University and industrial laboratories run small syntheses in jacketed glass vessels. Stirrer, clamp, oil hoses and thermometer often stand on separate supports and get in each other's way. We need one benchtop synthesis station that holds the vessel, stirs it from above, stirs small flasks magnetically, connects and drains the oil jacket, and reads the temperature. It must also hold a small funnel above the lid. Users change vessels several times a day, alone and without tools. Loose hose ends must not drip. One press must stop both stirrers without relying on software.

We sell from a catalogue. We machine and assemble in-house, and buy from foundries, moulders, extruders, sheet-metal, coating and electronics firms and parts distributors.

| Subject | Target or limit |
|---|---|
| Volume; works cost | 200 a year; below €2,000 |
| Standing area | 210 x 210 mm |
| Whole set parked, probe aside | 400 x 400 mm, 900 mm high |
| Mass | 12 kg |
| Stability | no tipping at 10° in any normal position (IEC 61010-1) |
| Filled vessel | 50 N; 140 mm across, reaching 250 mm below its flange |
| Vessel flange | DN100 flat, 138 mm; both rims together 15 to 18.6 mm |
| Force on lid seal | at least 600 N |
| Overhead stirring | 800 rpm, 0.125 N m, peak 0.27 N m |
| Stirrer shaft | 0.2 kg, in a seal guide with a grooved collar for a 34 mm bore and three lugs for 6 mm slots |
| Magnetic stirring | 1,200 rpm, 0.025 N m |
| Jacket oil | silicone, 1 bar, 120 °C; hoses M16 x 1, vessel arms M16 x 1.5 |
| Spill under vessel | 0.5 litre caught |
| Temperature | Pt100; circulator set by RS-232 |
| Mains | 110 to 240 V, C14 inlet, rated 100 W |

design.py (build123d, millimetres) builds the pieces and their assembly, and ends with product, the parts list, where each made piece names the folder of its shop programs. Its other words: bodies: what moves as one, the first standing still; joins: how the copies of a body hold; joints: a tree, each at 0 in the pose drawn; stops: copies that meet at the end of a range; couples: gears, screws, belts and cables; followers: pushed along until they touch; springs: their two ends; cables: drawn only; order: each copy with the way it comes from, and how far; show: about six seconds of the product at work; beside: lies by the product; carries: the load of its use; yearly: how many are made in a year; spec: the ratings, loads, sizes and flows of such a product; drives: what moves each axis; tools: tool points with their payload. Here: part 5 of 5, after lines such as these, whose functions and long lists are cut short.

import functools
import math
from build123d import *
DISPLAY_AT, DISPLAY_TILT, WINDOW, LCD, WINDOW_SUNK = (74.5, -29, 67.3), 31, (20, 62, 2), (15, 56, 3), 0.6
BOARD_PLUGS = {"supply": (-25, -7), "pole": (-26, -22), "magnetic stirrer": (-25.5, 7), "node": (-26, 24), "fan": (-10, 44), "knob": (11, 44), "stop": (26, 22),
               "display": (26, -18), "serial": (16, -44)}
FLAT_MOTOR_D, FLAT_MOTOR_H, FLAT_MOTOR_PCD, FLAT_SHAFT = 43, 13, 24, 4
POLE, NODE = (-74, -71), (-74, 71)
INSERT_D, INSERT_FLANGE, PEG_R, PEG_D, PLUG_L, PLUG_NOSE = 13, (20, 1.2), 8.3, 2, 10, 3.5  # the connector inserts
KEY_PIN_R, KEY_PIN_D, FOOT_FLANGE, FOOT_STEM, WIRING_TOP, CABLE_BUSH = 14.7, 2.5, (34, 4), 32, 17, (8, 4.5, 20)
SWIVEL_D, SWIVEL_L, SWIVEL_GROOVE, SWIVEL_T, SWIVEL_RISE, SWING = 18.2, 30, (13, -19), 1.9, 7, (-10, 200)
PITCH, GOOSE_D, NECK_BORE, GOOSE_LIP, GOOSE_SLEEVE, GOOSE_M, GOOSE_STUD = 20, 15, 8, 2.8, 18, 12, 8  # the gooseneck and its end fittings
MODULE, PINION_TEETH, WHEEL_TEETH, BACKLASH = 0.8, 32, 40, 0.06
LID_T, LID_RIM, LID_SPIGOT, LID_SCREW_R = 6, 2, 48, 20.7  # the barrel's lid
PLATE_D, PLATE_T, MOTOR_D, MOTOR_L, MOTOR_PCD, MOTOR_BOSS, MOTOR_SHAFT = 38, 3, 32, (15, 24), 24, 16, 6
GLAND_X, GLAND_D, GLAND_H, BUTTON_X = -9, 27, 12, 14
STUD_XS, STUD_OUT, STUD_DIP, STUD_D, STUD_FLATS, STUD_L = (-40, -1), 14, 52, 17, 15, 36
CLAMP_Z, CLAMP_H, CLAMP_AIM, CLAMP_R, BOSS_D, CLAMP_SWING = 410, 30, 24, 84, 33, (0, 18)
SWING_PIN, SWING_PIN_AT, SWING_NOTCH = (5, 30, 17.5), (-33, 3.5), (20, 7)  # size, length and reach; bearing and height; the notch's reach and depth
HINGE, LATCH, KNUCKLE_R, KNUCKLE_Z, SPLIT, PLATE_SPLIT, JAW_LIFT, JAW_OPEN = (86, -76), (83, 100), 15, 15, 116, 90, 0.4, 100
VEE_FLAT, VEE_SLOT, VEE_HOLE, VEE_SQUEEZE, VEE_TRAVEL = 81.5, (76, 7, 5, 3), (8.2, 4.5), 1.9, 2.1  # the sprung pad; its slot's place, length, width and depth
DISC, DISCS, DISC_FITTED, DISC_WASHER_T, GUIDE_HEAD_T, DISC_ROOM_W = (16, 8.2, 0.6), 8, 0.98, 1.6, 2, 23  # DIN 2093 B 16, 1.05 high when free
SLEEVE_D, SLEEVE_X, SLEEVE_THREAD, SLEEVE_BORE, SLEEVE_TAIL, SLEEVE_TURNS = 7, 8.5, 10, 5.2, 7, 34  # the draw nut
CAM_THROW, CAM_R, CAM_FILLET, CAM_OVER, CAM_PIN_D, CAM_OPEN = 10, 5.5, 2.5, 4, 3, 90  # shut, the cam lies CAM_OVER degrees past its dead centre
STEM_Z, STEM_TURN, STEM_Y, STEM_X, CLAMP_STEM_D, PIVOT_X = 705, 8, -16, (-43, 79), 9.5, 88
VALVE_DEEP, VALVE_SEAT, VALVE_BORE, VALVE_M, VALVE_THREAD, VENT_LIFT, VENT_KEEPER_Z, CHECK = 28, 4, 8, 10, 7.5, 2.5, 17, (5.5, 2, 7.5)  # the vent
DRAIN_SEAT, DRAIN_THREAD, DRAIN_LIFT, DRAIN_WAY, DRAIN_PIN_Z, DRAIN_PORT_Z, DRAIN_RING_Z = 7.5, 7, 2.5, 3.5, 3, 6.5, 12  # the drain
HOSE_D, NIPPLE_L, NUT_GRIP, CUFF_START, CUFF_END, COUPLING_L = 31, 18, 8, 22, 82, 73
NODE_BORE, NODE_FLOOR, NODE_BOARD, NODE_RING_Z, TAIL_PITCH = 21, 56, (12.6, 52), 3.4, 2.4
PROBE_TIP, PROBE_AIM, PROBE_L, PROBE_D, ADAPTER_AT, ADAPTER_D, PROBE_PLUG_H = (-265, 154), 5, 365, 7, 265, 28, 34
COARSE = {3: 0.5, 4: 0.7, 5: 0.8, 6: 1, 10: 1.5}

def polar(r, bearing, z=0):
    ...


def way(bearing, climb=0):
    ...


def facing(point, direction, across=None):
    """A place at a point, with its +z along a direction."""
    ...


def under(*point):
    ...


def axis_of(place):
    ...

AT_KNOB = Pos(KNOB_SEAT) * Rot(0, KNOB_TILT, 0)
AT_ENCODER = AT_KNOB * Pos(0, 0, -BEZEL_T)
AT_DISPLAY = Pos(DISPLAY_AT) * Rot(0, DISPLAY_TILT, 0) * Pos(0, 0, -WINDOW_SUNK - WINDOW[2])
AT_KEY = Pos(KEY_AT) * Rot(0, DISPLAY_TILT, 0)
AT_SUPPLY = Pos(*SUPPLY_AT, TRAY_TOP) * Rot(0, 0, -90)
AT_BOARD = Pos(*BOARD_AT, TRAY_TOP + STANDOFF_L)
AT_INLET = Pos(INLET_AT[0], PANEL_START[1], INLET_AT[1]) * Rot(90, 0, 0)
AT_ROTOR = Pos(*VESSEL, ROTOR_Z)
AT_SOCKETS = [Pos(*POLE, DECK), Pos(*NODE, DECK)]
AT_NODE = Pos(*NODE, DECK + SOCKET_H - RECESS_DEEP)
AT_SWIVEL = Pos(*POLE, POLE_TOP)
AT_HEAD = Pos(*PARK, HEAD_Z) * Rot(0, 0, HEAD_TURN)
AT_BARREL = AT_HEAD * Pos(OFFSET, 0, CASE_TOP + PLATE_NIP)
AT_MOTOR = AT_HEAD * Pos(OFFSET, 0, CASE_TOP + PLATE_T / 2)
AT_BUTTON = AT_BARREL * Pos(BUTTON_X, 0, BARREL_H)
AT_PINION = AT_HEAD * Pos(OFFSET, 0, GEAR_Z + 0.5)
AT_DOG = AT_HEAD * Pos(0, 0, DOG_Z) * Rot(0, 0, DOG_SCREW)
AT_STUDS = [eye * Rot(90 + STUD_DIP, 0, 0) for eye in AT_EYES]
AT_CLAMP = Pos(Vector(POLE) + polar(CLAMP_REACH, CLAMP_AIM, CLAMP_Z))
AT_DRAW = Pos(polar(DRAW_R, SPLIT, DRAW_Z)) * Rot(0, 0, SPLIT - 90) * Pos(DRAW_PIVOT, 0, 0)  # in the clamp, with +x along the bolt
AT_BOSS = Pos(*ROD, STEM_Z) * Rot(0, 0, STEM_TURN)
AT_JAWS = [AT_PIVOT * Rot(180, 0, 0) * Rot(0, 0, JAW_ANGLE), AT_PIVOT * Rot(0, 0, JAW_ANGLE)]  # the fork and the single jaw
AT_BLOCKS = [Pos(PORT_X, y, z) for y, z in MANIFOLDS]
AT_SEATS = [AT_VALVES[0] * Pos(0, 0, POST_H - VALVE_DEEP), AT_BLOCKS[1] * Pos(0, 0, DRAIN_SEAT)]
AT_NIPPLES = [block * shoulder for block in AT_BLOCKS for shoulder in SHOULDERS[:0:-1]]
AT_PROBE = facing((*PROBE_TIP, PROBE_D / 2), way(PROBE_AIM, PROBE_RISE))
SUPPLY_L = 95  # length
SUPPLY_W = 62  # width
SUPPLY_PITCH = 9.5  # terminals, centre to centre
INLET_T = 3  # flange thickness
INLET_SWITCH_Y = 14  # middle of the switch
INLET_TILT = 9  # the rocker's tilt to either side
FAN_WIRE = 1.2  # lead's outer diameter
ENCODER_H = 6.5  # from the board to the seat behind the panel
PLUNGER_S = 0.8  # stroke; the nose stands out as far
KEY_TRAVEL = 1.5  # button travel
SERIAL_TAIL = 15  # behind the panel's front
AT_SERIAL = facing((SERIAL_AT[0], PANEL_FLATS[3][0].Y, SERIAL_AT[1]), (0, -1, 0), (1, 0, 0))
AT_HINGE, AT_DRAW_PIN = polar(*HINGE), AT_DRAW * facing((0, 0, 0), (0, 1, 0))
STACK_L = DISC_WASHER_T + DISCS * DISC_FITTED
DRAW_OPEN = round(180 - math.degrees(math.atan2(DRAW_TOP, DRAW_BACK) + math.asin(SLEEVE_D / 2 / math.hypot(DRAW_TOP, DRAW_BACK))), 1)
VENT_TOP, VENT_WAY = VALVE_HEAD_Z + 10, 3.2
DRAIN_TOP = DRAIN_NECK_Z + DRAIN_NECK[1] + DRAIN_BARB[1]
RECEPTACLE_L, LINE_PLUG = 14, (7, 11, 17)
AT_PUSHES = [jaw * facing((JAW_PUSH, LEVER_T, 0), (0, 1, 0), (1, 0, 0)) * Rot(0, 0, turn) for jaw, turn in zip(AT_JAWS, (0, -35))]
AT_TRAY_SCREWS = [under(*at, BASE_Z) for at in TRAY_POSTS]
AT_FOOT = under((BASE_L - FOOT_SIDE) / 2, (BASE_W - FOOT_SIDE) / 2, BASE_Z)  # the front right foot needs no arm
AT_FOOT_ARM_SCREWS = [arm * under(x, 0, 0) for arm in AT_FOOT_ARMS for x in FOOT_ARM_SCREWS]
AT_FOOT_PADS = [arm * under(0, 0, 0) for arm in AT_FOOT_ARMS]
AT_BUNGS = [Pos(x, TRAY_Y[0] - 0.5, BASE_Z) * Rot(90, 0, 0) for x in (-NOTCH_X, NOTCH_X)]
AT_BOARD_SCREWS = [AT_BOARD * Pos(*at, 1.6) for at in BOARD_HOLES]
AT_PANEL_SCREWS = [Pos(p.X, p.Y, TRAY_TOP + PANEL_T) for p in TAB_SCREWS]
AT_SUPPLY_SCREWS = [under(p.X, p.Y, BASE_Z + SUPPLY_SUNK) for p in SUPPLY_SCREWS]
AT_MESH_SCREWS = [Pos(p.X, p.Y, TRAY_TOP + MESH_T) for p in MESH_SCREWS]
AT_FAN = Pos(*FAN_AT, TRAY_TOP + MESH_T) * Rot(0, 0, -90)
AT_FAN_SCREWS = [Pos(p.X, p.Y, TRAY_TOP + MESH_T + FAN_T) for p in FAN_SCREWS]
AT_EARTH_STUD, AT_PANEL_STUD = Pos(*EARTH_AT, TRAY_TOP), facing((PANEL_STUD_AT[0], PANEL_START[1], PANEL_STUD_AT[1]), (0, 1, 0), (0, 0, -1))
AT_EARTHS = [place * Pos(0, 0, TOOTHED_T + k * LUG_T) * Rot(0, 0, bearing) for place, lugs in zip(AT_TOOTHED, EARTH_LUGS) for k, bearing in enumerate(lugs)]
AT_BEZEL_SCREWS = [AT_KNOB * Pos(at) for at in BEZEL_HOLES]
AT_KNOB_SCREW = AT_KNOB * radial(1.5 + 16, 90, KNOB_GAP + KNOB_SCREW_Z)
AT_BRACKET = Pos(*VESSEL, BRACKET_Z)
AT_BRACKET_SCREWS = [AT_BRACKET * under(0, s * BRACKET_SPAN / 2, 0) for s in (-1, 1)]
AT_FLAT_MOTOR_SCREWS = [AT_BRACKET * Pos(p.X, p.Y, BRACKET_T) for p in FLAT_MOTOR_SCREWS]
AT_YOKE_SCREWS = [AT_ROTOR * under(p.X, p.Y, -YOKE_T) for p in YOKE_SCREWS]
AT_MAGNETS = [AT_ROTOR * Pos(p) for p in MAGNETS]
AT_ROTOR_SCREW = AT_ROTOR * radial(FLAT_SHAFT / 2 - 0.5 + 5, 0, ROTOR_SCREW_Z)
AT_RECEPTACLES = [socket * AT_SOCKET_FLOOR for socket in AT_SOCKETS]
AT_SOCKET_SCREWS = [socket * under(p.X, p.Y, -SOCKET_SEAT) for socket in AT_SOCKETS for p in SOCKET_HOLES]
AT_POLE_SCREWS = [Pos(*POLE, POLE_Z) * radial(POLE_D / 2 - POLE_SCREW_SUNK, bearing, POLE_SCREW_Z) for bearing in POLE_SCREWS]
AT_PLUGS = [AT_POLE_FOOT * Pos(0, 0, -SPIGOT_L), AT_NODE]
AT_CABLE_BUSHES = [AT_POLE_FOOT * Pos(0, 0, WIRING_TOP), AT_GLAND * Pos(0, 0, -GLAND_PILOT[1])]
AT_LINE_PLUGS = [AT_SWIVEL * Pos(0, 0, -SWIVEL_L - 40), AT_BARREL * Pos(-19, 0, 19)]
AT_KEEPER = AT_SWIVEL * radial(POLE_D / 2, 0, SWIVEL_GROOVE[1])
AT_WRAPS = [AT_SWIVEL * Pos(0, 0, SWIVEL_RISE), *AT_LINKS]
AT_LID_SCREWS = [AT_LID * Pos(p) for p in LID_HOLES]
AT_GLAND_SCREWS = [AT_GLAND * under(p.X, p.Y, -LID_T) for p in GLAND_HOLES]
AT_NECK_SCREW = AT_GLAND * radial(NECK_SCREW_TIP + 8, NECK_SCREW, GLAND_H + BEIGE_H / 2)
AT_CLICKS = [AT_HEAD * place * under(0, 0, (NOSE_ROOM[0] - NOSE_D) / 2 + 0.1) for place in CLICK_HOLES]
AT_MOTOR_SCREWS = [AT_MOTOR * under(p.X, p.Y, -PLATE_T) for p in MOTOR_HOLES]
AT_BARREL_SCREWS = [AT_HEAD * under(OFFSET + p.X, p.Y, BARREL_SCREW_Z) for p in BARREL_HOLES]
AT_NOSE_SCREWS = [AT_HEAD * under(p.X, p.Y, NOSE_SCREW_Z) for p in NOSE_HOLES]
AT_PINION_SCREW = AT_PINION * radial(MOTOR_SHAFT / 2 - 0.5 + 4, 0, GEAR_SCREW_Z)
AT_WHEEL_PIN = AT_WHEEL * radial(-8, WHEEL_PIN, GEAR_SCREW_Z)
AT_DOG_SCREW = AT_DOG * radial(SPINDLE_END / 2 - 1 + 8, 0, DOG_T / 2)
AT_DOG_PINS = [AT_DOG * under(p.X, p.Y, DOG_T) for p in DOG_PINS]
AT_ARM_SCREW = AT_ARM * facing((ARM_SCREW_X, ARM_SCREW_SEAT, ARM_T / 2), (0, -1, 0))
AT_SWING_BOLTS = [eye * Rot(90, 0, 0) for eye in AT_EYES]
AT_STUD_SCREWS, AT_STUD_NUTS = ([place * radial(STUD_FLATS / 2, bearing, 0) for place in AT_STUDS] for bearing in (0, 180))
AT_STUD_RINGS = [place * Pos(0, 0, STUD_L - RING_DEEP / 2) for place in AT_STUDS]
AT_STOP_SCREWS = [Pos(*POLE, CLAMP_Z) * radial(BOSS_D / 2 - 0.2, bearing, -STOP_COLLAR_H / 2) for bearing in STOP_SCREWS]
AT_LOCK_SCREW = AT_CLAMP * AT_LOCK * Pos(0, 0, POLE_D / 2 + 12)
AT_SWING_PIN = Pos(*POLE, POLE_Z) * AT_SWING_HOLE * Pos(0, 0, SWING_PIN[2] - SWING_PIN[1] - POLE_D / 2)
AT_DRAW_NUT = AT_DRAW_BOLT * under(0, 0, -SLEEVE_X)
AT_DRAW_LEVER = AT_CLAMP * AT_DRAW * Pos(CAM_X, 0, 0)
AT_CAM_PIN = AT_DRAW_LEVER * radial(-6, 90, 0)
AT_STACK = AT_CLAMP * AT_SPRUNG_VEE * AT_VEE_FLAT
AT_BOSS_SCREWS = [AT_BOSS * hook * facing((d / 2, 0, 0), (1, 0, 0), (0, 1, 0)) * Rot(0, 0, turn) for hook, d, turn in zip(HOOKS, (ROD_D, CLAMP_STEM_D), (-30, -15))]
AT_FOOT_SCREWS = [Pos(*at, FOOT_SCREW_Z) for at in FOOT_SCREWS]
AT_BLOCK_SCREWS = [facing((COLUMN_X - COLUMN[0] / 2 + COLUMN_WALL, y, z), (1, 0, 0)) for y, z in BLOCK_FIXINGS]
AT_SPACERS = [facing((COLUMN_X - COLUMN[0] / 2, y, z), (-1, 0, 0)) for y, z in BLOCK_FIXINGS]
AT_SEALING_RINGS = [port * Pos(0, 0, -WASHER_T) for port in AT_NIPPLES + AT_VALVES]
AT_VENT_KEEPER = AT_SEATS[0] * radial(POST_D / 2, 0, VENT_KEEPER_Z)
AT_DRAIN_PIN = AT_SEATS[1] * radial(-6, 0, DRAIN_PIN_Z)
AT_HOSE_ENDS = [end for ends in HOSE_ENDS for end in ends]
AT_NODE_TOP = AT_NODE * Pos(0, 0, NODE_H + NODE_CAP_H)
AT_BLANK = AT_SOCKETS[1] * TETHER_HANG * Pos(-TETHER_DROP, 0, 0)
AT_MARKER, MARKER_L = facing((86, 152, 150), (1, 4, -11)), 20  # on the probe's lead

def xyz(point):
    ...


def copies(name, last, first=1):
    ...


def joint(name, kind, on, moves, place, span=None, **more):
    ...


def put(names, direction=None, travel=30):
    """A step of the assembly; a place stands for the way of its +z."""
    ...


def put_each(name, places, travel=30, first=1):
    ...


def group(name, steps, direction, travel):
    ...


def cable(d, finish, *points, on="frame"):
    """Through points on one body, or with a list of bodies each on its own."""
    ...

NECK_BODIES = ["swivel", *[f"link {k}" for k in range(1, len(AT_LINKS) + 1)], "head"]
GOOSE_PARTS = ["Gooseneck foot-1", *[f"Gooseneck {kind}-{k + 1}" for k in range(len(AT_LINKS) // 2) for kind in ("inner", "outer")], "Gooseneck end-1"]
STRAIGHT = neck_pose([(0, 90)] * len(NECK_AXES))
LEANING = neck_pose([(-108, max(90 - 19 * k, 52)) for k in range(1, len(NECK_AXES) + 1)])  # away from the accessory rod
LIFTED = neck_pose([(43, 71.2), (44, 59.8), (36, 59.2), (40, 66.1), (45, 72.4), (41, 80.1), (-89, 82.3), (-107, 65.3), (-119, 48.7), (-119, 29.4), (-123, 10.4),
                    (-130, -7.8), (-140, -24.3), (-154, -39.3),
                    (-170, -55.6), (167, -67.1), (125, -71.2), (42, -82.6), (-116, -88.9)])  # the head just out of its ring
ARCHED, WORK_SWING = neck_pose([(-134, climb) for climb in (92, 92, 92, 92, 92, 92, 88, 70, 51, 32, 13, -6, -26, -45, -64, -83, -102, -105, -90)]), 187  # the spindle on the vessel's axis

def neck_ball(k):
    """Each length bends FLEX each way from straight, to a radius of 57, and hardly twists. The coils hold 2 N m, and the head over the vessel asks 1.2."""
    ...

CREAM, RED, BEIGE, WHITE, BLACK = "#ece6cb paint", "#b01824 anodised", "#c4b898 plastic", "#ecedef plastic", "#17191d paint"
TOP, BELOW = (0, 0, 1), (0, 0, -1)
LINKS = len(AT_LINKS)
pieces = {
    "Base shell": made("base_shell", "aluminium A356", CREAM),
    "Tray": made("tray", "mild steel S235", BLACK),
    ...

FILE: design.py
JAW_PARTS = ["Clamp jaw-1", "Jaw plate-1", *copies("Plate screw", 7, 5), "Seat shoe-2", *copies("Shoe screw", 6, 4), *copies("Jaw pad", 2),
             *copies("Pad pin", 2), "Hinge bush-1", "Cam seat-1"]
bodies = {
    "frame": ["Base shell-1"],
    "magnet rotor": ["Flat motor shaft-1", "Magnet holder-1", "Magnet yoke-1", *copies("Yoke screw", 2), *copies("Magnet", 2), "Holder screw-1"],
    "fan": ["Fan rotor-1"],
    "knob": ["Encoder shaft-1", "Knob-1", "Knob screw-1"],
    "stop button": ["Stop button-1"],
    "rocker": ["Mains rocker-1"],
    "swivel": ["Swivel-1", "Swivel grommet-1", GOOSE_PARTS[0]],
    **{f"link {k}": [GOOSE_PARTS[k]] for k in range(1, LINKS + 1)},
    "head": [GOOSE_PARTS[-1], "Neck ferrule-1", "Neck collar-1", "Neck screw-1", "Neck gland-1", *copies("Gland screw", 3), "Cable bush-2",
             "Barrel-1", *copies("Barrel screw", 4), "Barrel lid-1",
             *copies("Lid screw", 4), "Line plug-2", "Head switch-1", "Motor plate-1", "Gear motor-1", *copies("Motor screw", 3), "Gear case-1", "Red ring-1", "Nose-1",
             *copies("Nose screw", 3), *copies("Click plunger", 3), "Spindle seal-1", "Wave washer-1", *copies("Outer ring", 2), "Bearing spacer-1", "Circlip-1"],
    **{f"click {k}": [f"Click ball-{k}"] for k in (1, 2, 3)},
    "head button": ["Head button-1"],
    "pinion": ["Gear motor shaft-1", "Pinion-1", "Pinion screw-1"],
    "spindle": ["Spindle-1", *copies("Inner ring", 2), "Wheel-1", "Wheel pin-1", "Drive dog-1", *copies("Dog pin", 3), "Dog screw-1"],
    "clamp": ["Clamp body-1", "Body plate-1", *copies("Plate screw", 4), "Seat shoe-1", *copies("Shoe screw", 3), "Pad stop pin-1", "Spring guide-1", "Disc springs-1",
              "Hinge pin-1", "Jaw stop pin-1", "Draw pin-1", "Accessory rod-1"],
    "sprung pad": ["Sprung pad-1", "Disc washer-1"],
    "lock screw": ["Lock screw-1"],
    "jaw": JAW_PARTS,
    "draw bolt": ["Draw bolt-1"],
    "draw nut": ["Draw nut-1"],
    "draw lever": ["Draw lever-1", "Cam pin-1"],
    "accessory": ["Boss head-1", "Boss screw-2", "Prong yoke-1"],
    "boss screw": ["Boss screw-1"],
    "fork": ["Prong fork-1", *copies("Prong", 2)],
    "finger": ["Prong finger-1", "Prong-3"],
    "fork screw": ["Prong screw-1"],
    "finger screw": ["Prong screw-2"],
    "vent": ["Vent screw-1", "Valve ring-1", "Non-return valve-1"],
    "drain": ["Drain screw-1", "Drain ring-1", "Drain pin-1"],
    "node": ["Node tube-1", "Node ring-1", "Plug-2", "Node board-1", "Node cap-1", "Probe socket-1", "Probe plug-1"],
}

# Set screws, the click plungers, the accessory rod, the gooseneck's ends, and the screws of sockets, pole, gland, motors and rotor go in with medium thread locker.
# The sockets' shanks are smeared with sealant, and the earth joints with contact grease.
# The probe's socket is glued in place of its panel nut, and the connector inserts in place of their ring nuts
joins = [
    ["Foot-1", "Tray-1", "glue"], *[[f"Foot pad-{k}", f"Foot arm-{k}", "glue"] for k in (1, 2, 3)], *[[name, "Base shell-1", "glue"] for name in (*copies("Cable bung", 2), "Window-1")],
    ["Display-1", "Window-1", "glue"],
    ["Stirrer cover-1", "Base shell-1", "glue"], ["Mains inlet-1", "Connector panel-1", "snap"], ["Bowl-1", "Base shell-1", "rests"],
    *[[name, "Magnet yoke-1", "glue"] for name in copies("Magnet", 2)], *[[f"Receptacle-{k}", f"Socket-{k}", "glue"] for k in (1, 2)],
    *[[f"Socket grommet-{k}", f"Socket-{k}", "press"] for k in (1, 2)],
    ["Plug-1", "Pole foot-1", "glue"], ["Key pin-1", "Pole foot-1", "press"], ["Swing pin-1", "Pole-1", "press"],
    ["Earth stud-1", "Tray-1", "weld"], ["Panel stud-1", "Connector panel-1", "press"],
    ["Cable bush-1", "Pole foot-1", "press"], ["Cable bush-2", "Neck gland-1", "press"], ["Swivel grommet-1", "Swivel-1", "press"], ["Wheel pin-1", "Spindle-1", "press"],
    ["Spindle seal-1", "Nose-1", "press"], ["Circlip-1", "Nose-1", "snap"], *[[name, "Spindle-1", "press"] for name in copies("Inner ring", 2)],
    *[[name, "Drive dog-1", "press"] for name in copies("Dog pin", 3)],
    ["Parking arm-1", "Pole-1", "clamp"], *[[name, "Clamp body-1", "press"] for name in ("Hinge pin-1", "Jaw stop pin-1", "Pad stop pin-1", "Draw pin-1")],
    *[[name, "Clamp jaw-1", "press"] for name in ("Hinge bush-1", "Cam seat-1", *copies("Pad pin", 2))], ["Cam pin-1", "Draw lever-1", "press"],
    *[[name, "Base shell-1", "press"] for name in copies("Foot dowel", 2)], ["Blanking cap-1", "Tether-1", "snap"],
    ["Non-return valve-1", "Vent screw-1", "press"], ["Vent keeper-1", "Vent post-1", "glue"], ["Drain pin-1", "Drain screw-1", "press"],
    ["Plug-2", "Node tube-1", "glue"], ["Node board-1", "Plug-2", "solder"], ["Probe socket-1", "Node cap-1", "glue"],
]

LEVER_UP = {"draw lever": CAM_OPEN}
UNBOLTED = LEVER_UP | {"draw bolt": DRAW_OPEN}
joints = [
    joint("magnetic stirrer", "hinge", "frame", "magnet rotor", AT_ROTOR),
    joint("fan", "hinge", "frame", "fan", AT_FAN),
    joint("knob", "hinge", "frame", "knob", AT_KNOB),
    joint("stop button", "slide", "frame", "stop button", AT_KEY * under(0, 0, 0), [0, KEY_TRAVEL]),
    joint("mains switch", "hinge", "frame", "rocker", AT_INLET * facing((0, INLET_SWITCH_Y, INLET_T - 1), (0, 1, 0)), [0, 2 * INLET_TILT]),
    joint("neck swing", "hinge", "frame", "swivel", AT_SWIVEL, list(SWING), after=STRAIGHT),
    *[neck_ball(k) for k in range(1, LINKS + 2)],
    joint("head button", "slide", "head", "head button", AT_BUTTON * under(0, 0, 10), [0, 1]),
    *[joint(f"click {k}", "slide", "head", f"click {k}", place * under(0, 0, 0), [0, PLUNGER_S]) for k, place in enumerate(AT_CLICKS, 1)],
    joint("overhead stirrer", "hinge", "head", "spindle", AT_HEAD),
    joint("pinion", "hinge", "head", "pinion", AT_PINION),
    joint("clamp swing", "hinge", "frame", "clamp", Pos(*POLE, CLAMP_Z), list(CLAMP_SWING), holds_by=["Lock screw-1", "Pole-1"], after=LEANING | {"lock screw": 180}),
    joint("lock screw", "screw", "clamp", "lock screw", AT_LOCK_SCREW, [0, 10800], pitch=1, comes_out=True),
    joint("jaw", "hinge", "clamp", "jaw", AT_CLAMP * under(*AT_HINGE), [0, JAW_OPEN], holds_by=["Draw lever-1", "Cam seat-1"], after=UNBOLTED),
    joint("sprung pad", "slide", "clamp", "sprung pad", AT_STACK, [0, VEE_TRAVEL]),
    joint("draw bolt", "hinge", "clamp", "draw bolt", AT_CLAMP * AT_DRAW * Rot(90, 0, 0), [0, DRAW_OPEN], holds_by=["Draw lever-1", "Cam seat-1"], after=LEVER_UP,
          slack=True),  # it slews on its barrelled pin
    joint("draw nut", "screw", "draw bolt", "draw nut", AT_DRAW_NUT, [0, 360 * SLEEVE_TURNS], pitch=COARSE[5], comes_out=True, after={"draw bolt": DRAW_OPEN}),
    joint("draw lever", "hinge", "draw nut", "draw lever", AT_DRAW_LEVER * Rot(90, 0, 0), [0, CAM_OPEN], holds_by=["Draw lever-1", "Cam seat-1"]),
    joint("accessory", "turn-slide", "clamp", "accessory", AT_BOSS, {"slide": [-226, 100], "turn": [-60, 150]}, comes_out=True,
          holds_by=["Boss screw-1", "Accessory rod-1"], after=LEANING | {"boss screw": 360}),
    joint("boss screw", "screw", "accessory", "boss screw", AT_BOSS_SCREWS[0], [0, 7920], pitch=1, comes_out=True),
    *[joint(name, "hinge", "accessory", name, jaw, [-10, 15]) for name, jaw in zip(("fork", "finger"), AT_JAWS)],
    *[joint(f"{name} screw", "screw", "accessory", f"{name} screw", push, [-1080, 10800], pitch=COARSE[4], comes_out=True) for name,
      push in zip(("fork", "finger"), AT_PUSHES)],
    joint("vent", "screw", "frame", "vent", AT_SEATS[0], [0, 360 * VENT_LIFT], pitch=1),
    joint("drain", "screw", "frame", "drain", AT_SEATS[1], [0, 360 * DRAIN_LIFT], pitch=1),
    joint("node", "slide", "frame", "node", AT_NODE, [0, 12], loose=True, holds_by=["Node ring-1", "Socket-2"]),
]

# The neck's cable is drawn in once the gooseneck is screwed home, and its contacts are then pushed into their plugs, so no thread winds it up.
order = [
    put("Base shell-1"), put("Stirrer cover-1", TOP),
    *[put(name, BELOW, 70) for name in ("Toothed washer-3", "Earth terminal-5", "Spring washer-3", "Earth screw-1")],
    *group("tether", [put("Tether-1"), put("Blanking cap-1", AT_BLANK, 12), put("Cap ring-1", AT_BLANK, 8)], TOP, 80),
    *put_each("Socket", AT_SOCKETS), *put_each("Socket screw", AT_SOCKET_SCREWS, 70), *put_each("Socket grommet", AT_SOCKETS), *put_each("Receptacle", AT_SOCKETS),
    *group("encoder", [put("Knob bezel-1"), put(["Encoder-1", "Encoder shaft-1"], -axis_of(AT_KNOB), 20), put("Encoder nut-1", AT_KNOB, 20)], AT_KNOB, 30),
    *put_each("Bezel screw", AT_BEZEL_SCREWS), put("Knob-1", AT_KNOB), put("Knob screw-1", AT_KNOB_SCREW),
    *group("display", [put("Window-1"), put("Display-1", -axis_of(AT_DISPLAY), 10)], AT_DISPLAY, 12),
    put(["Stop switch-1", "Stop button-1"], AT_KEY),
    *group("magnetic drive", [
        put("Motor bracket-1"), put(["Flat motor-1", "Flat motor shaft-1"], BELOW), *put_each("Flat motor screw", AT_FLAT_MOTOR_SCREWS),
        *group("magnet rotor", [put("Magnet holder-1"), put("Magnet yoke-1", BELOW), *put_each("Yoke screw", AT_YOKE_SCREWS), *put_each("Magnet", AT_MAGNETS)], TOP, 20),
        put("Holder screw-1", AT_ROTOR_SCREW)], BELOW, 80),
    *put_each("Bracket screw", AT_BRACKET_SCREWS, 70),
    *group("tray", [
        put("Tray-1"), put("Earth stud-1", TOP), put(copies("Standoff", 4), TOP),
        *[put(name, TOP) for name in ("Earth nut-1", "Toothed washer-1", "Earth terminal-1", "Spring washer-1", "Earth nut-2", "Toothed washer-2",
                                      *copies("Earth terminal", 4, 2), "Spring washer-2", "Earth nut-3")],
        put(copies("Vent mesh", 2), TOP), *put_each("Mesh screw", AT_MESH_SCREWS), put("Main board-1", TOP), *put_each("Board screw", AT_BOARD_SCREWS),
        *group("panel", [put("Connector panel-1"), put("Panel stud-1", (0, -1, 0)),
                         *[put(name, AT_PANEL_STUD) for name in ("Toothed washer-4", "Earth terminal-6", "Spring washer-4", "Earth nut-4")],
                         put(["Mains inlet-1", "Mains rocker-1"], AT_INLET, 40), put("Serial socket-1", AT_SERIAL), put("Serial nut-1", (0, 1, 0))], (0, -1, 0), 50),
        *put_each("Panel screw", AT_PANEL_SCREWS),
        put(["Power supply-1", "Terminal cover-1"], TOP, 70), *put_each("Supply screw", AT_SUPPLY_SCREWS),
        put(["Fan frame-1", "Fan rotor-1"], TOP), *put_each("Fan screw", AT_FAN_SCREWS)], BELOW, 80),
    *put_each("Tray screw", AT_TRAY_SCREWS), *put_each("Cable bung", AT_BUNGS, 10), put("Foot-1", AT_FOOT, 5),
    put(copies("Foot arm", 3), BELOW), *put_each("Foot arm screw", AT_FOOT_ARM_SCREWS), *put_each("Foot pad", AT_FOOT_PADS, 5),
    put(copies("Foot dowel", 2), TOP), put("Column foot-1", TOP), *put_each("Foot screw", AT_FOOT_SCREWS), put(copies("Tie rod", 2), TOP),
    *group("column", [
        put("Column-1"), *put_each("Manifold screw", AT_BLOCK_SCREWS, 40), *put_each("Thermal spacer", AT_SPACERS, 15), put(copies("Manifold", 2), (-1, 0, 0)),
        *put_each("Sealing ring", AT_SEALING_RINGS, 10), *put_each("Hose nipple", AT_NIPPLES[::2], 15), put(copies("Circulator port", 2), BELOW, 15),
        put("Vent post-1", TOP),
        *group("drain", [put("Drain screw-1"), put("Drain ring-1", BELOW, 16), put("Drain body-1", BELOW, 30), put("Drain pin-1", AT_DRAIN_PIN, 15)], TOP, 40)], TOP, 330),
    put("Column cap-1", TOP, 110), put(copies("Tie nut", 2), TOP),
    *group("vent", [put("Vent screw-1"), put("Valve ring-1", BELOW, 12), put("Non-return valve-1", TOP, 12)], TOP, 35), put("Vent keeper-1", AT_VENT_KEEPER, 12),
    *group("pole", [
        put("Pole-1"), *group("pole foot", [put("Pole foot-1"), put("Key pin-1", BELOW), put("Cable bush-1", TOP), put("Plug-1", BELOW)], BELOW, 40),

        *put_each("Pole screw", AT_POLE_SCREWS), put("Pole collar-1", TOP, 440), put("Stop collar-1", TOP, 120), *put_each("Collar screw", AT_STOP_SCREWS),
        put("Swing pin-1", AT_SWING_PIN, 35),
        *group("clamp", [
            put("Clamp body-1"), put("Hinge pin-1", TOP, 35), put("Jaw stop pin-1", BELOW),
            *group("sprung pad", [put("Sprung pad-1"), *[put(name, AT_STACK, 15) for name in ("Disc washer-1", "Disc springs-1", "Spring guide-1")]], BELOW, 30),
            put("Pad stop pin-1", TOP),
            *group("jaw", [
                put("Clamp jaw-1"), put("Hinge bush-1", BELOW), put("Cam seat-1", TOP), put(copies("Pad pin", 2), TOP, 35), put(copies("Jaw pad", 2), BELOW),
                put("Jaw plate-1", BELOW), put(copies("Plate screw", 7, 5), BELOW), put("Seat shoe-2", BELOW), put(copies("Shoe screw", 6, 4), BELOW)], BELOW, 35),
            put("Body plate-1", BELOW), put(copies("Plate screw", 4), BELOW), put("Seat shoe-1", BELOW), put(copies("Shoe screw", 3), BELOW),
            *group("draw bolt", [put("Draw bolt-1"), put("Draw nut-1", AT_DRAW_NUT), put("Draw lever-1", TOP, 15), put("Cam pin-1", AT_CAM_PIN, 15)], TOP, 20),
            put("Draw pin-1", AT_CLAMP * AT_DRAW_PIN, 20)], TOP, 120),
        put("Lock screw-1", AT_LOCK_SCREW, 50),
        *group("parking arm", [
            put("Parking arm-1"),
            *[step for k, (bolt, place, screw, nut) in enumerate(zip(AT_SWING_BOLTS, AT_STUDS, AT_STUD_SCREWS, AT_STUD_NUTS), 1)
              for step in group(f"stud {k}", [put(f"Swing bolt-{k}"), put(f"Parking stud-{k}", place), put(f"Stud screw-{k}", screw), put(f"Stud nut-{k}", nut)], bolt, 15)],
            *put_each("Stud ring", AT_STUD_RINGS, 5)], TOP, 110),
        put("Arm screw-1", AT_ARM_SCREW, 50), put("Line plug-1", TOP, 80),
        *group("neck", [
            put(GOOSE_PARTS), *group("swivel", [put("Swivel-1"), put("Swivel grommet-1", BELOW, 22)], BELOW, 12), put("Neck ferrule-1", BELOW, 12),
            *group("head", [
                put("Gear case-1"),
                *group("motor", [put(["Gear motor-1", "Gear motor shaft-1"]), put("Motor plate-1", BELOW), *put_each("Motor screw", AT_MOTOR_SCREWS), put("Pinion-1", BELOW),
                                 put("Pinion screw-1", AT_PINION_SCREW)], TOP, 20),
                put("Barrel-1", TOP, 45), *put_each("Barrel screw", AT_BARREL_SCREWS, 35), put("Red ring-1", BELOW, 10),
                *group("nose", [
                    put("Nose-1"), put("Spindle seal-1", TOP, 35), put("Wave washer-1", TOP),
                    *group("spindle", [put("Spindle-1"), put(["Inner ring-1", "Outer ring-1"], BELOW), put("Bearing spacer-1", TOP),
                                       put(["Inner ring-2", "Outer ring-2"], TOP)], TOP, 40),
                    put("Circlip-1", TOP), put("Wheel-1", TOP), put("Wheel pin-1", AT_WHEEL_PIN),
                    *group("dog", [put("Drive dog-1"), *put_each("Dog pin", AT_DOG_PINS, 12)], BELOW, 15), put("Dog screw-1", AT_DOG_SCREW),
                    *[put([f"Click plunger-{k}", f"Click ball-{k}"], -axis_of(place), 15) for k, place in enumerate(AT_CLICKS, 1)]], BELOW, 35),
                *put_each("Nose screw", AT_NOSE_SCREWS, 50), put("Line plug-2", TOP, 35),
                *group("lid", [put("Barrel lid-1"), put(["Head switch-1", "Head button-1"], TOP), put("Neck gland-1", TOP), *put_each("Gland screw", AT_GLAND_SCREWS),
                               put("Cable bush-2", TOP, 40), put("Neck collar-1", TOP)], TOP, 10),
                *put_each("Lid screw", AT_LID_SCREWS)], BELOW, 18),
            put("Neck screw-1", AT_NECK_SCREW, 12)], TOP, 40),
        put("Swivel keeper-1", AT_KEEPER)], TOP, 30),
    put("Accessory rod-1", TOP, 20),
    *group("accessory", [
        put("Boss head-1"), *put_each("Boss screw", AT_BOSS_SCREWS),
        put(["Prong yoke-1", "Prong fork-1", "Prong finger-1", *copies("Prong", 3)], way(STEM_TURN), 70), *put_each("Prong screw", AT_PUSHES)], TOP, 100),
    *[put([f"Coupling nut-{k}", f"Coupling body-{k}", f"Coupling ring-{k}"], place, 20) for k, place in enumerate(AT_STUDS, 1)],
    *[put([f"Union nut-{k}", f"Hose cuff-{k}"], place, 10) for k, place in enumerate(AT_HOSE_ENDS, 1)],
    # Each hose comes with its nuts and cuffs on, and is bent into place by hand
    *[{"put": [name], "in_place": "threaded"} for name in ("Upper hose-1", "Lower hose-1")],
    put("Bowl-1", TOP, 70),
    *group("node", [put("Node tube-1"), put("Node ring-1", BELOW, 8), *group("node board", [put("Plug-2"), put("Node board-1", TOP, 10)], BELOW, 70),
                    put("Node cap-1", TOP), put(["Probe socket-1", "Probe plug-1"], TOP)], TOP, 20),
    {"put": ["Lead marker-1"], "in_place": "threaded"},
    put("Probe-1", TOP, 20),
]


def terminal(k):
    """The way to one of the supply's screws: live, neutral, earth, minus and plus."""
    y = 3 - SUPPLY_W / 2 + (k + 0.5) * SUPPLY_PITCH
    return [AT_SUPPLY * Pos(x, y, 18.5) for x in (SUPPLY_L / 2 + 4.5, SUPPLY_L / 2 - 5.1)]


def tab(x, y):
    """The way to a tab behind the mains inlet."""
    return [AT_INLET * Pos(x, y, z) for z in (-38, -32)]


def header(name, dx=0, dy=0):
    """The way up from a plug on the main board."""
    return [AT_BOARD * Pos(*BOARD_PLUGS[name], z) * Pos(dx, dy, 0) for z in (3, 11)]


def coil(place, r, bearing, turns, pitch):
    """Slack, laid in turns about a place's z."""
    return [place * Pos(polar(r, bearing + 60 * k, pitch * k / 6)) for k in range(round(6 * turns) + 1)]


EARTH_WIRE, LIVE_WIRE, NEUTRAL_WIRE, LOOM = "#7fae2a plastic", "#6b3f22 plastic", "#2757b8 plastic", "grey plastic"
PAIR = [(-1, "red plastic"), (1, "black plastic")]
CRIMPS = [[place * Pos(x, 0, 2) for x in (22, 16.5)] for place in AT_EARTHS]
MOTOR_BACK = (AT_BARREL.inverse() * AT_MOTOR).position.Z + sum(MOTOR_L)
# The leads between tray and shell are long enough to plug in with the tray 100 below its place, and the earth lead is the last to come taut.
# The coil in the pole lets its plug be drawn out at the top, so that neck and head come off, and after them parking arm and clamp.
cables = [
    cable(2, LIVE_WIRE, *tab(-7, -15.5)[::-1], *tab(-4, 10.5)),
    cable(2, NEUTRAL_WIRE, *tab(7, -15.5)[::-1], *tab(4, 10.5)),
    cable(2, LIVE_WIRE, *tab(-4, 17.5)[::-1], (-42, -25, 50), (-60, -25, 38), *terminal(0)),
    cable(2, NEUTRAL_WIRE, *tab(4, 17.5)[::-1], (-34, -23, 47), (-51, -24, 37), *terminal(1)),
    cable(2, EARTH_WIRE, *tab(0, -11.5)[::-1], (-34, -23, 23), (-44, -18.5, 21), *CRIMPS[0]),
    cable(2, EARTH_WIRE, *CRIMPS[1][::-1], (-38, -27, 30), *terminal(2)),
    cable(2, EARTH_WIRE, *CRIMPS[2][::-1], (-80, -22, 30), (-77, -32, 35), *coil(Pos(-63, -42, 38), 10, 180, 1.5, 9), (-59, -32, 55), *CRIMPS[4]),
    cable(2, EARTH_WIRE, *CRIMPS[3][::-1], (-61, -67.5, 26), (-53, -67.5, 25), (-48, -67.5, 30), *CRIMPS[5]),
    cable(1.8, "black plastic", *header("supply", dy=-2), (8, -24, 40), (-26, -26, 37), *terminal(3)),
    cable(1.8, "red plastic", *header("supply", dy=2), (8, -19, 37), (-18, -23, 34), *terminal(4)),
    cable(4.5, LOOM, *header("pole"), (24, -38, 46), (16, -52, 58), (0, -56, 66), (-36, -56, 66), (-50, -57, 52), (-61, -61, 41), (-72, -69, 42), (*POLE, 53),
          AT_RECEPTACLES[0] * Pos(0, 0, -RECEPTACLE_L)),
    cable(4.5, LOOM, *header("node"), (14, 30, 43), (-2, 50, 51), (-22, 42, 54), (-40, 30, 54), (-54, 44, 51), (-62, 57, 47.5), (-71, 68, 48.5), (*NODE, 56),
          AT_RECEPTACLES[1] * Pos(0, 0, -RECEPTACLE_L)),
    cable(3, LOOM, *header("magnetic stirrer"), (27, -11, 40), (44, -22, 41), (61, -12, 42), (63, 7, 44), (49, 14, 48), (37, 4, 51),
          AT_BRACKET * Pos(FLAT_MOTOR_D / 2, 0, -FLAT_MOTOR_H / 2)),
    *[cable(FAN_WIRE, finish, *header("fan", s), (20, 41 + s, 34), (10.5 + s, 55, 26), AT_FAN * Pos(0.6 * s, -23, 1.5), AT_FAN * Pos(0.6 * s, -19.5, 0.7)) for s,
      finish in PAIR],
    cable(2.5, LOOM, *header("knob"), (47, 30, 42), (28, 36, 47), (16, 54, 44), (21, 72, 40), (36, 73, 37), (45, 62, 39), AT_ENCODER * Pos(0, 0, -18),
          AT_ENCODER * Pos(0, 0, -ENCODER_H)),
    cable(2.5, LOOM, *header("display"), (69, -19, 45), (60, 0, 54), (44, 0, 58), (34, -18, 57), (41, -33, 51), (55, -32, 46), AT_DISPLAY * Pos(0, 0, -16),
          AT_DISPLAY * Pos(0, 0, -LCD[2])),
    *[cable(1.2, finish, *header("stop", dy=s), (66, 24, 36 + s), (49, 27, 36 + s), (31, 22, 36 + s), (27, 6, 35 + s), (38, -6, 34 + s), (52, 4, 33 + s),
            AT_KEY * Pos(2.5 * s, 0, -29), AT_KEY * Pos(2.5 * s, 0, -23)) for s, finish in PAIR],
    cable(2.5, LOOM, *header("serial"), (57, -44, 40), (45, -37, 45), AT_SERIAL * Pos(0, 0, -SERIAL_TAIL - 4), AT_SERIAL * Pos(0, 0, -SERIAL_TAIL)),
    cable(4.5, LOOM, AT_PLUGS[0] * Pos(0, 0, PLUG_L + 3.5), AT_CABLE_BUSHES[0] * Pos(0, 0, CABLE_BUSH[2] + 5), *coil(Pos(*POLE, 160), 6, SWING_PIN_AT[0] + 90, 5, 48),
          Vector(POLE) + polar(6, SWING_PIN_AT[0] + 90, CLAMP_Z + 6), AT_LINE_PLUGS[0] * Pos(0, 0, -12), AT_LINE_PLUGS[0]),
    cable(4.5, LOOM, *[AT_LINE_PLUGS[0] * Pos(0, 0, LINE_PLUG[2] + z) for z in (0, 10)], *[place * Pos(0, 0, z) for place in AT_WRAPS for z in (8, PITCH)],
          AT_CABLE_BUSHES[1] * Pos(0, 0, CABLE_BUSH[2]), AT_CABLE_BUSHES[1], on=["frame", "frame", *[body for body in NECK_BODIES for _ in range(2)]]),
    *[cable(1.2, finish, AT_CABLE_BUSHES[1] * Pos(0, s, 0), *[AT_BARREL * Pos(x, s, z) for x, z in ((GLAND_X, 46.5), (-14, 43.5), (-19, 39))],
            AT_LINE_PLUGS[1] * Pos(0, s, LINE_PLUG[2]), on="head") for s, finish in PAIR],
    *[cable(1, finish, AT_BUTTON * Pos(0, s, -LID_T), *[AT_BARREL * Pos(x, s * y, z) for x, y, z in ((10, 2, 42.6), (-14, 4, 42.8), (-19, 4, 38.5))],
            AT_LINE_PLUGS[1] * Pos(0, 4 * s, LINE_PLUG[2]), on="head") for s, finish in PAIR],
    *[cable(1.2, finish, *[AT_BARREL * Pos(x, s * y, z) for x, y, z in ((-19, 2, 19), (-19, 2, 16), (-18.6, 6.5, 11.5), (-17, 11, 16), (-16, 11, 38), (-12.5, 8.5, 44.6),
                                                                        (-8, 5.5, MOTOR_BACK))], on="head") for s, finish in PAIR],
    cable(1.2, LOOM, AT_NODE * Pos(0, 0, PLUG_L + NODE_BOARD[1]), *coil(AT_NODE * Pos(0, 0, 68), 7, 0, 1, 6), AT_NODE_TOP * Pos(0, 0, -14), on="node"),
    cable(2.2, WHITE, AT_NODE_TOP * Pos(0, 0, PROBE_PLUG_H), (-73, 72, 220), (-62, 78, 234), (-35, 92, 230), (3, 110, 217), (41, 130, 200), (75, 145, 170),
          AT_MARKER, AT_MARKER * Pos(0, 0, MARKER_L), (80, 165, 112), (55, 160, 88), (45, 142, 40), (75, 138, 6),
          (121, 157, 1.5), (150, 168, 1.5), (150, 184, 5), AT_PROBE * Pos(0, 0, PROBE_L + 20), AT_PROBE * Pos(0, 0, PROBE_L), on=["node"] * 3 + ["frame"] * 15),
]

product = {
    "name": "Benchtop automated synthesis system",
    "yearly": 200,
    "pieces": pieces,
    "bodies": bodies,
    "joins": joins,
    "joints": joints,
    "stops": [*[{"joint": "neck swing", "at": end, "between": ["Swivel-1", "Swivel keeper-1"]} for end in SWING],
              *[{"joint": "clamp swing", "at": end, "between": ["Clamp body-1", "Swing pin-1"]} for end in CLAMP_SWING],
              {"joint": "jaw", "at": JAW_OPEN, "between": ["Jaw stop pin-1", "Clamp jaw-1"]},
              {"joint": "sprung pad", "at": 0, "between": ["Sprung pad-1", "Pad stop pin-1"]},
              {"joint": "sprung pad", "at": VEE_TRAVEL, "between": ["Sprung pad-1", "Spring guide-1"]},
              {"joint": "draw bolt", "at": 0, "between": ["Draw nut-1", "Cam seat-1"]},
              {"joint": "draw bolt", "at": DRAW_OPEN, "between": ["Draw nut-1", "Clamp body-1"]},
              *[{"joint": "draw lever", "at": end, "between": ["Draw lever-1", "Draw nut-1"]} for end in (0, CAM_OPEN)],
              {"joint": "vent", "at": 360 * VENT_LIFT, "between": ["Vent screw-1", "Vent keeper-1"]},
              {"joint": "drain", "at": 360 * DRAIN_LIFT, "between": ["Drain pin-1", "Drain body-1"]}],
    "springs": [{"copy": "Disc springs-1", "from": ["clamp", xyz(AT_STACK * Pos(0, 0, STACK_L))], "to": ["sprung pad", xyz(AT_STACK * Pos(0, 0, DISC_WASHER_T))]}],
    "couples": [{"follows": "pinion", "drive": "overhead stirrer", "ratio": -WHEEL_TEETH / PINION_TEETH, "between": ["Pinion-1", "Wheel-1"]}],
    "followers": [{"joint": "fork", "between": ["Prong fork-1", "Prong screw-1"], "toward": 1},
                  {"joint": "finger", "between": ["Prong finger-1", "Prong screw-2"], "toward": 1}],
    "drives": [{"joint": "magnetic stirrer", "by": ["Flat motor-1", "Flat motor shaft-1"], "rated": 0.025, "peak": 0.06, "speed": 7200, "brake": False},
               {"joint": "overhead stirrer", "by": ["Gear motor-1", "Gear motor shaft-1"], "rated": 0.125, "peak": 0.27, "speed": 4800, "brake": False}],
    "tools": [{"on": "Drive dog-1", "at": xyz(AT_DOG), "payload_kg": 0.2}],  # the stirrer shaft and its guide, which hang in the nose
    "carries": [{"on": ["Body plate-1", "Jaw plate-1"], "newtons": 50}],  # a full vessel, whose flange bears on these plates through the pads
    "beside": ["Probe-1"],
    "order": order,
    # Mains, 110 to 240 V: fused inlet, two-pole switch, supply. The inlet's earth has its own nut on the stud that is welded to the tray; a further nut holds the leads
    #   to supply, shell and panel. Every lug lies between a toothed and a spring washer, and no earth screw holds anything else.
    #   The sockets with the pole are screwed onto bare metal on the shell, and so is the column's foot. Above the deck nothing carries more than 24 V.
    # 24 V 4.2 A from the supply; the loads' peaks come to 3.75 A. It feeds three fuses on the main board:
    #   1 A: fan 0.05 A, and the 5 V and 3.3 V rails 0.32 A. The other two lie behind the switch that the stop button or the processor's watchdog opens.
    #   2.5 A: the deck's sockets, and so the overhead gear motor, 0.9 A rated and 1.94 A at its peak, by the pole's plug, pole and neck.
    #   2 A: the flat motor, 0.6 A rated and 1.44 A at its peak.
    #   The button latches, and cuts both motors until a second press releases it; the processor then keeps them off. Neither motor has a brake.
    # Each motor has its driver and Hall sensors inside, and takes a PWM speed line and gives a tacho line. The head's button comes back on the same cable.
    # The deck's sockets are wired alike: 24 V, ground, 3.3 V, lines A and B, key, ground. The processor finds what is plugged in,
    #   and runs A and B as PWM and tacho for the pole, or as I2C for a node, which leaves the 24 V pin unconnected and reads the Pt100 by four wires.
    # 5 V 1 A from the board's step-down converter: the USB sockets, behind a TVS array.
    # 3.3 V 0.3 A from its regulator: processor, memory, knob encoder, display, node and RS-232 driver.
    # The serial socket has two RS-232 lines. One sets the circulator's temperature from the Pt100, and puts it on standby at a stop or an over-temperature;
    #   the other goes to a computer or a pump.
    "cables": cables,
    "show": [{"move": LEVER_UP | {"boss screw": 360, "lock screw": 180}, "seconds": 0.3},
             {"move": {"draw bolt": DRAW_OPEN}, "seconds": 0.3},
             {"move": {"jaw": 80, "accessory.slide": 60}, "seconds": 0.6},
             {"move": {"jaw": 0}, "seconds": 0.5},
             {"move": {"draw bolt": 0}, "seconds": 0.3},
             {"move": {"clamp swing": CLAMP_SWING[1], "boss screw": 0, "draw lever": 0}, "seconds": 0.5},
             {"move": LIFTED | {"lock screw": 0}, "seconds": 0.6},
             {"move": ARCHED, "seconds": 0.6},
             {"move": {"neck swing": WORK_SWING}, "seconds": 1.2},
             {"move": {"knob": -180, "overhead stirrer": 1440, "magnetic stirrer": 2160, "fan": 3600}, "seconds": 1.8, "steady": True}],
    "spec": {"grams": 9100,
             "volts": 230, "watts": 100,
             "flows": [*[{"of": "silicone oil", "bar": 1, "in": xyz(port * Pos(0, 0, NIPPLE_L - 2)), "out": xyz(place * Pos(0, 0, STUD_L + 2)), "bore": 7}
                         for port, place in zip(AT_NIPPLES[1::2], AT_STUDS)],
                       {"of": "silicone oil", "bar": 1, "in": xyz(AT_BLOCKS[1]), "out": xyz(AT_SEATS[1] * Pos(0, 0, DRAIN_TOP - 2)), "open": {"drain": 360 * DRAIN_LIFT},
                        "shut": {"drain": 0}, "bore": 3},
                       {"of": "air", "bar": 1, "in": xyz(AT_SEATS[0] * Pos(0, 0, VENT_TOP - 2)), "out": xyz(AT_BLOCKS[0]), "open": {"vent": 720}, "shut": {"vent": 0},
                        "bore": 1}]},
}
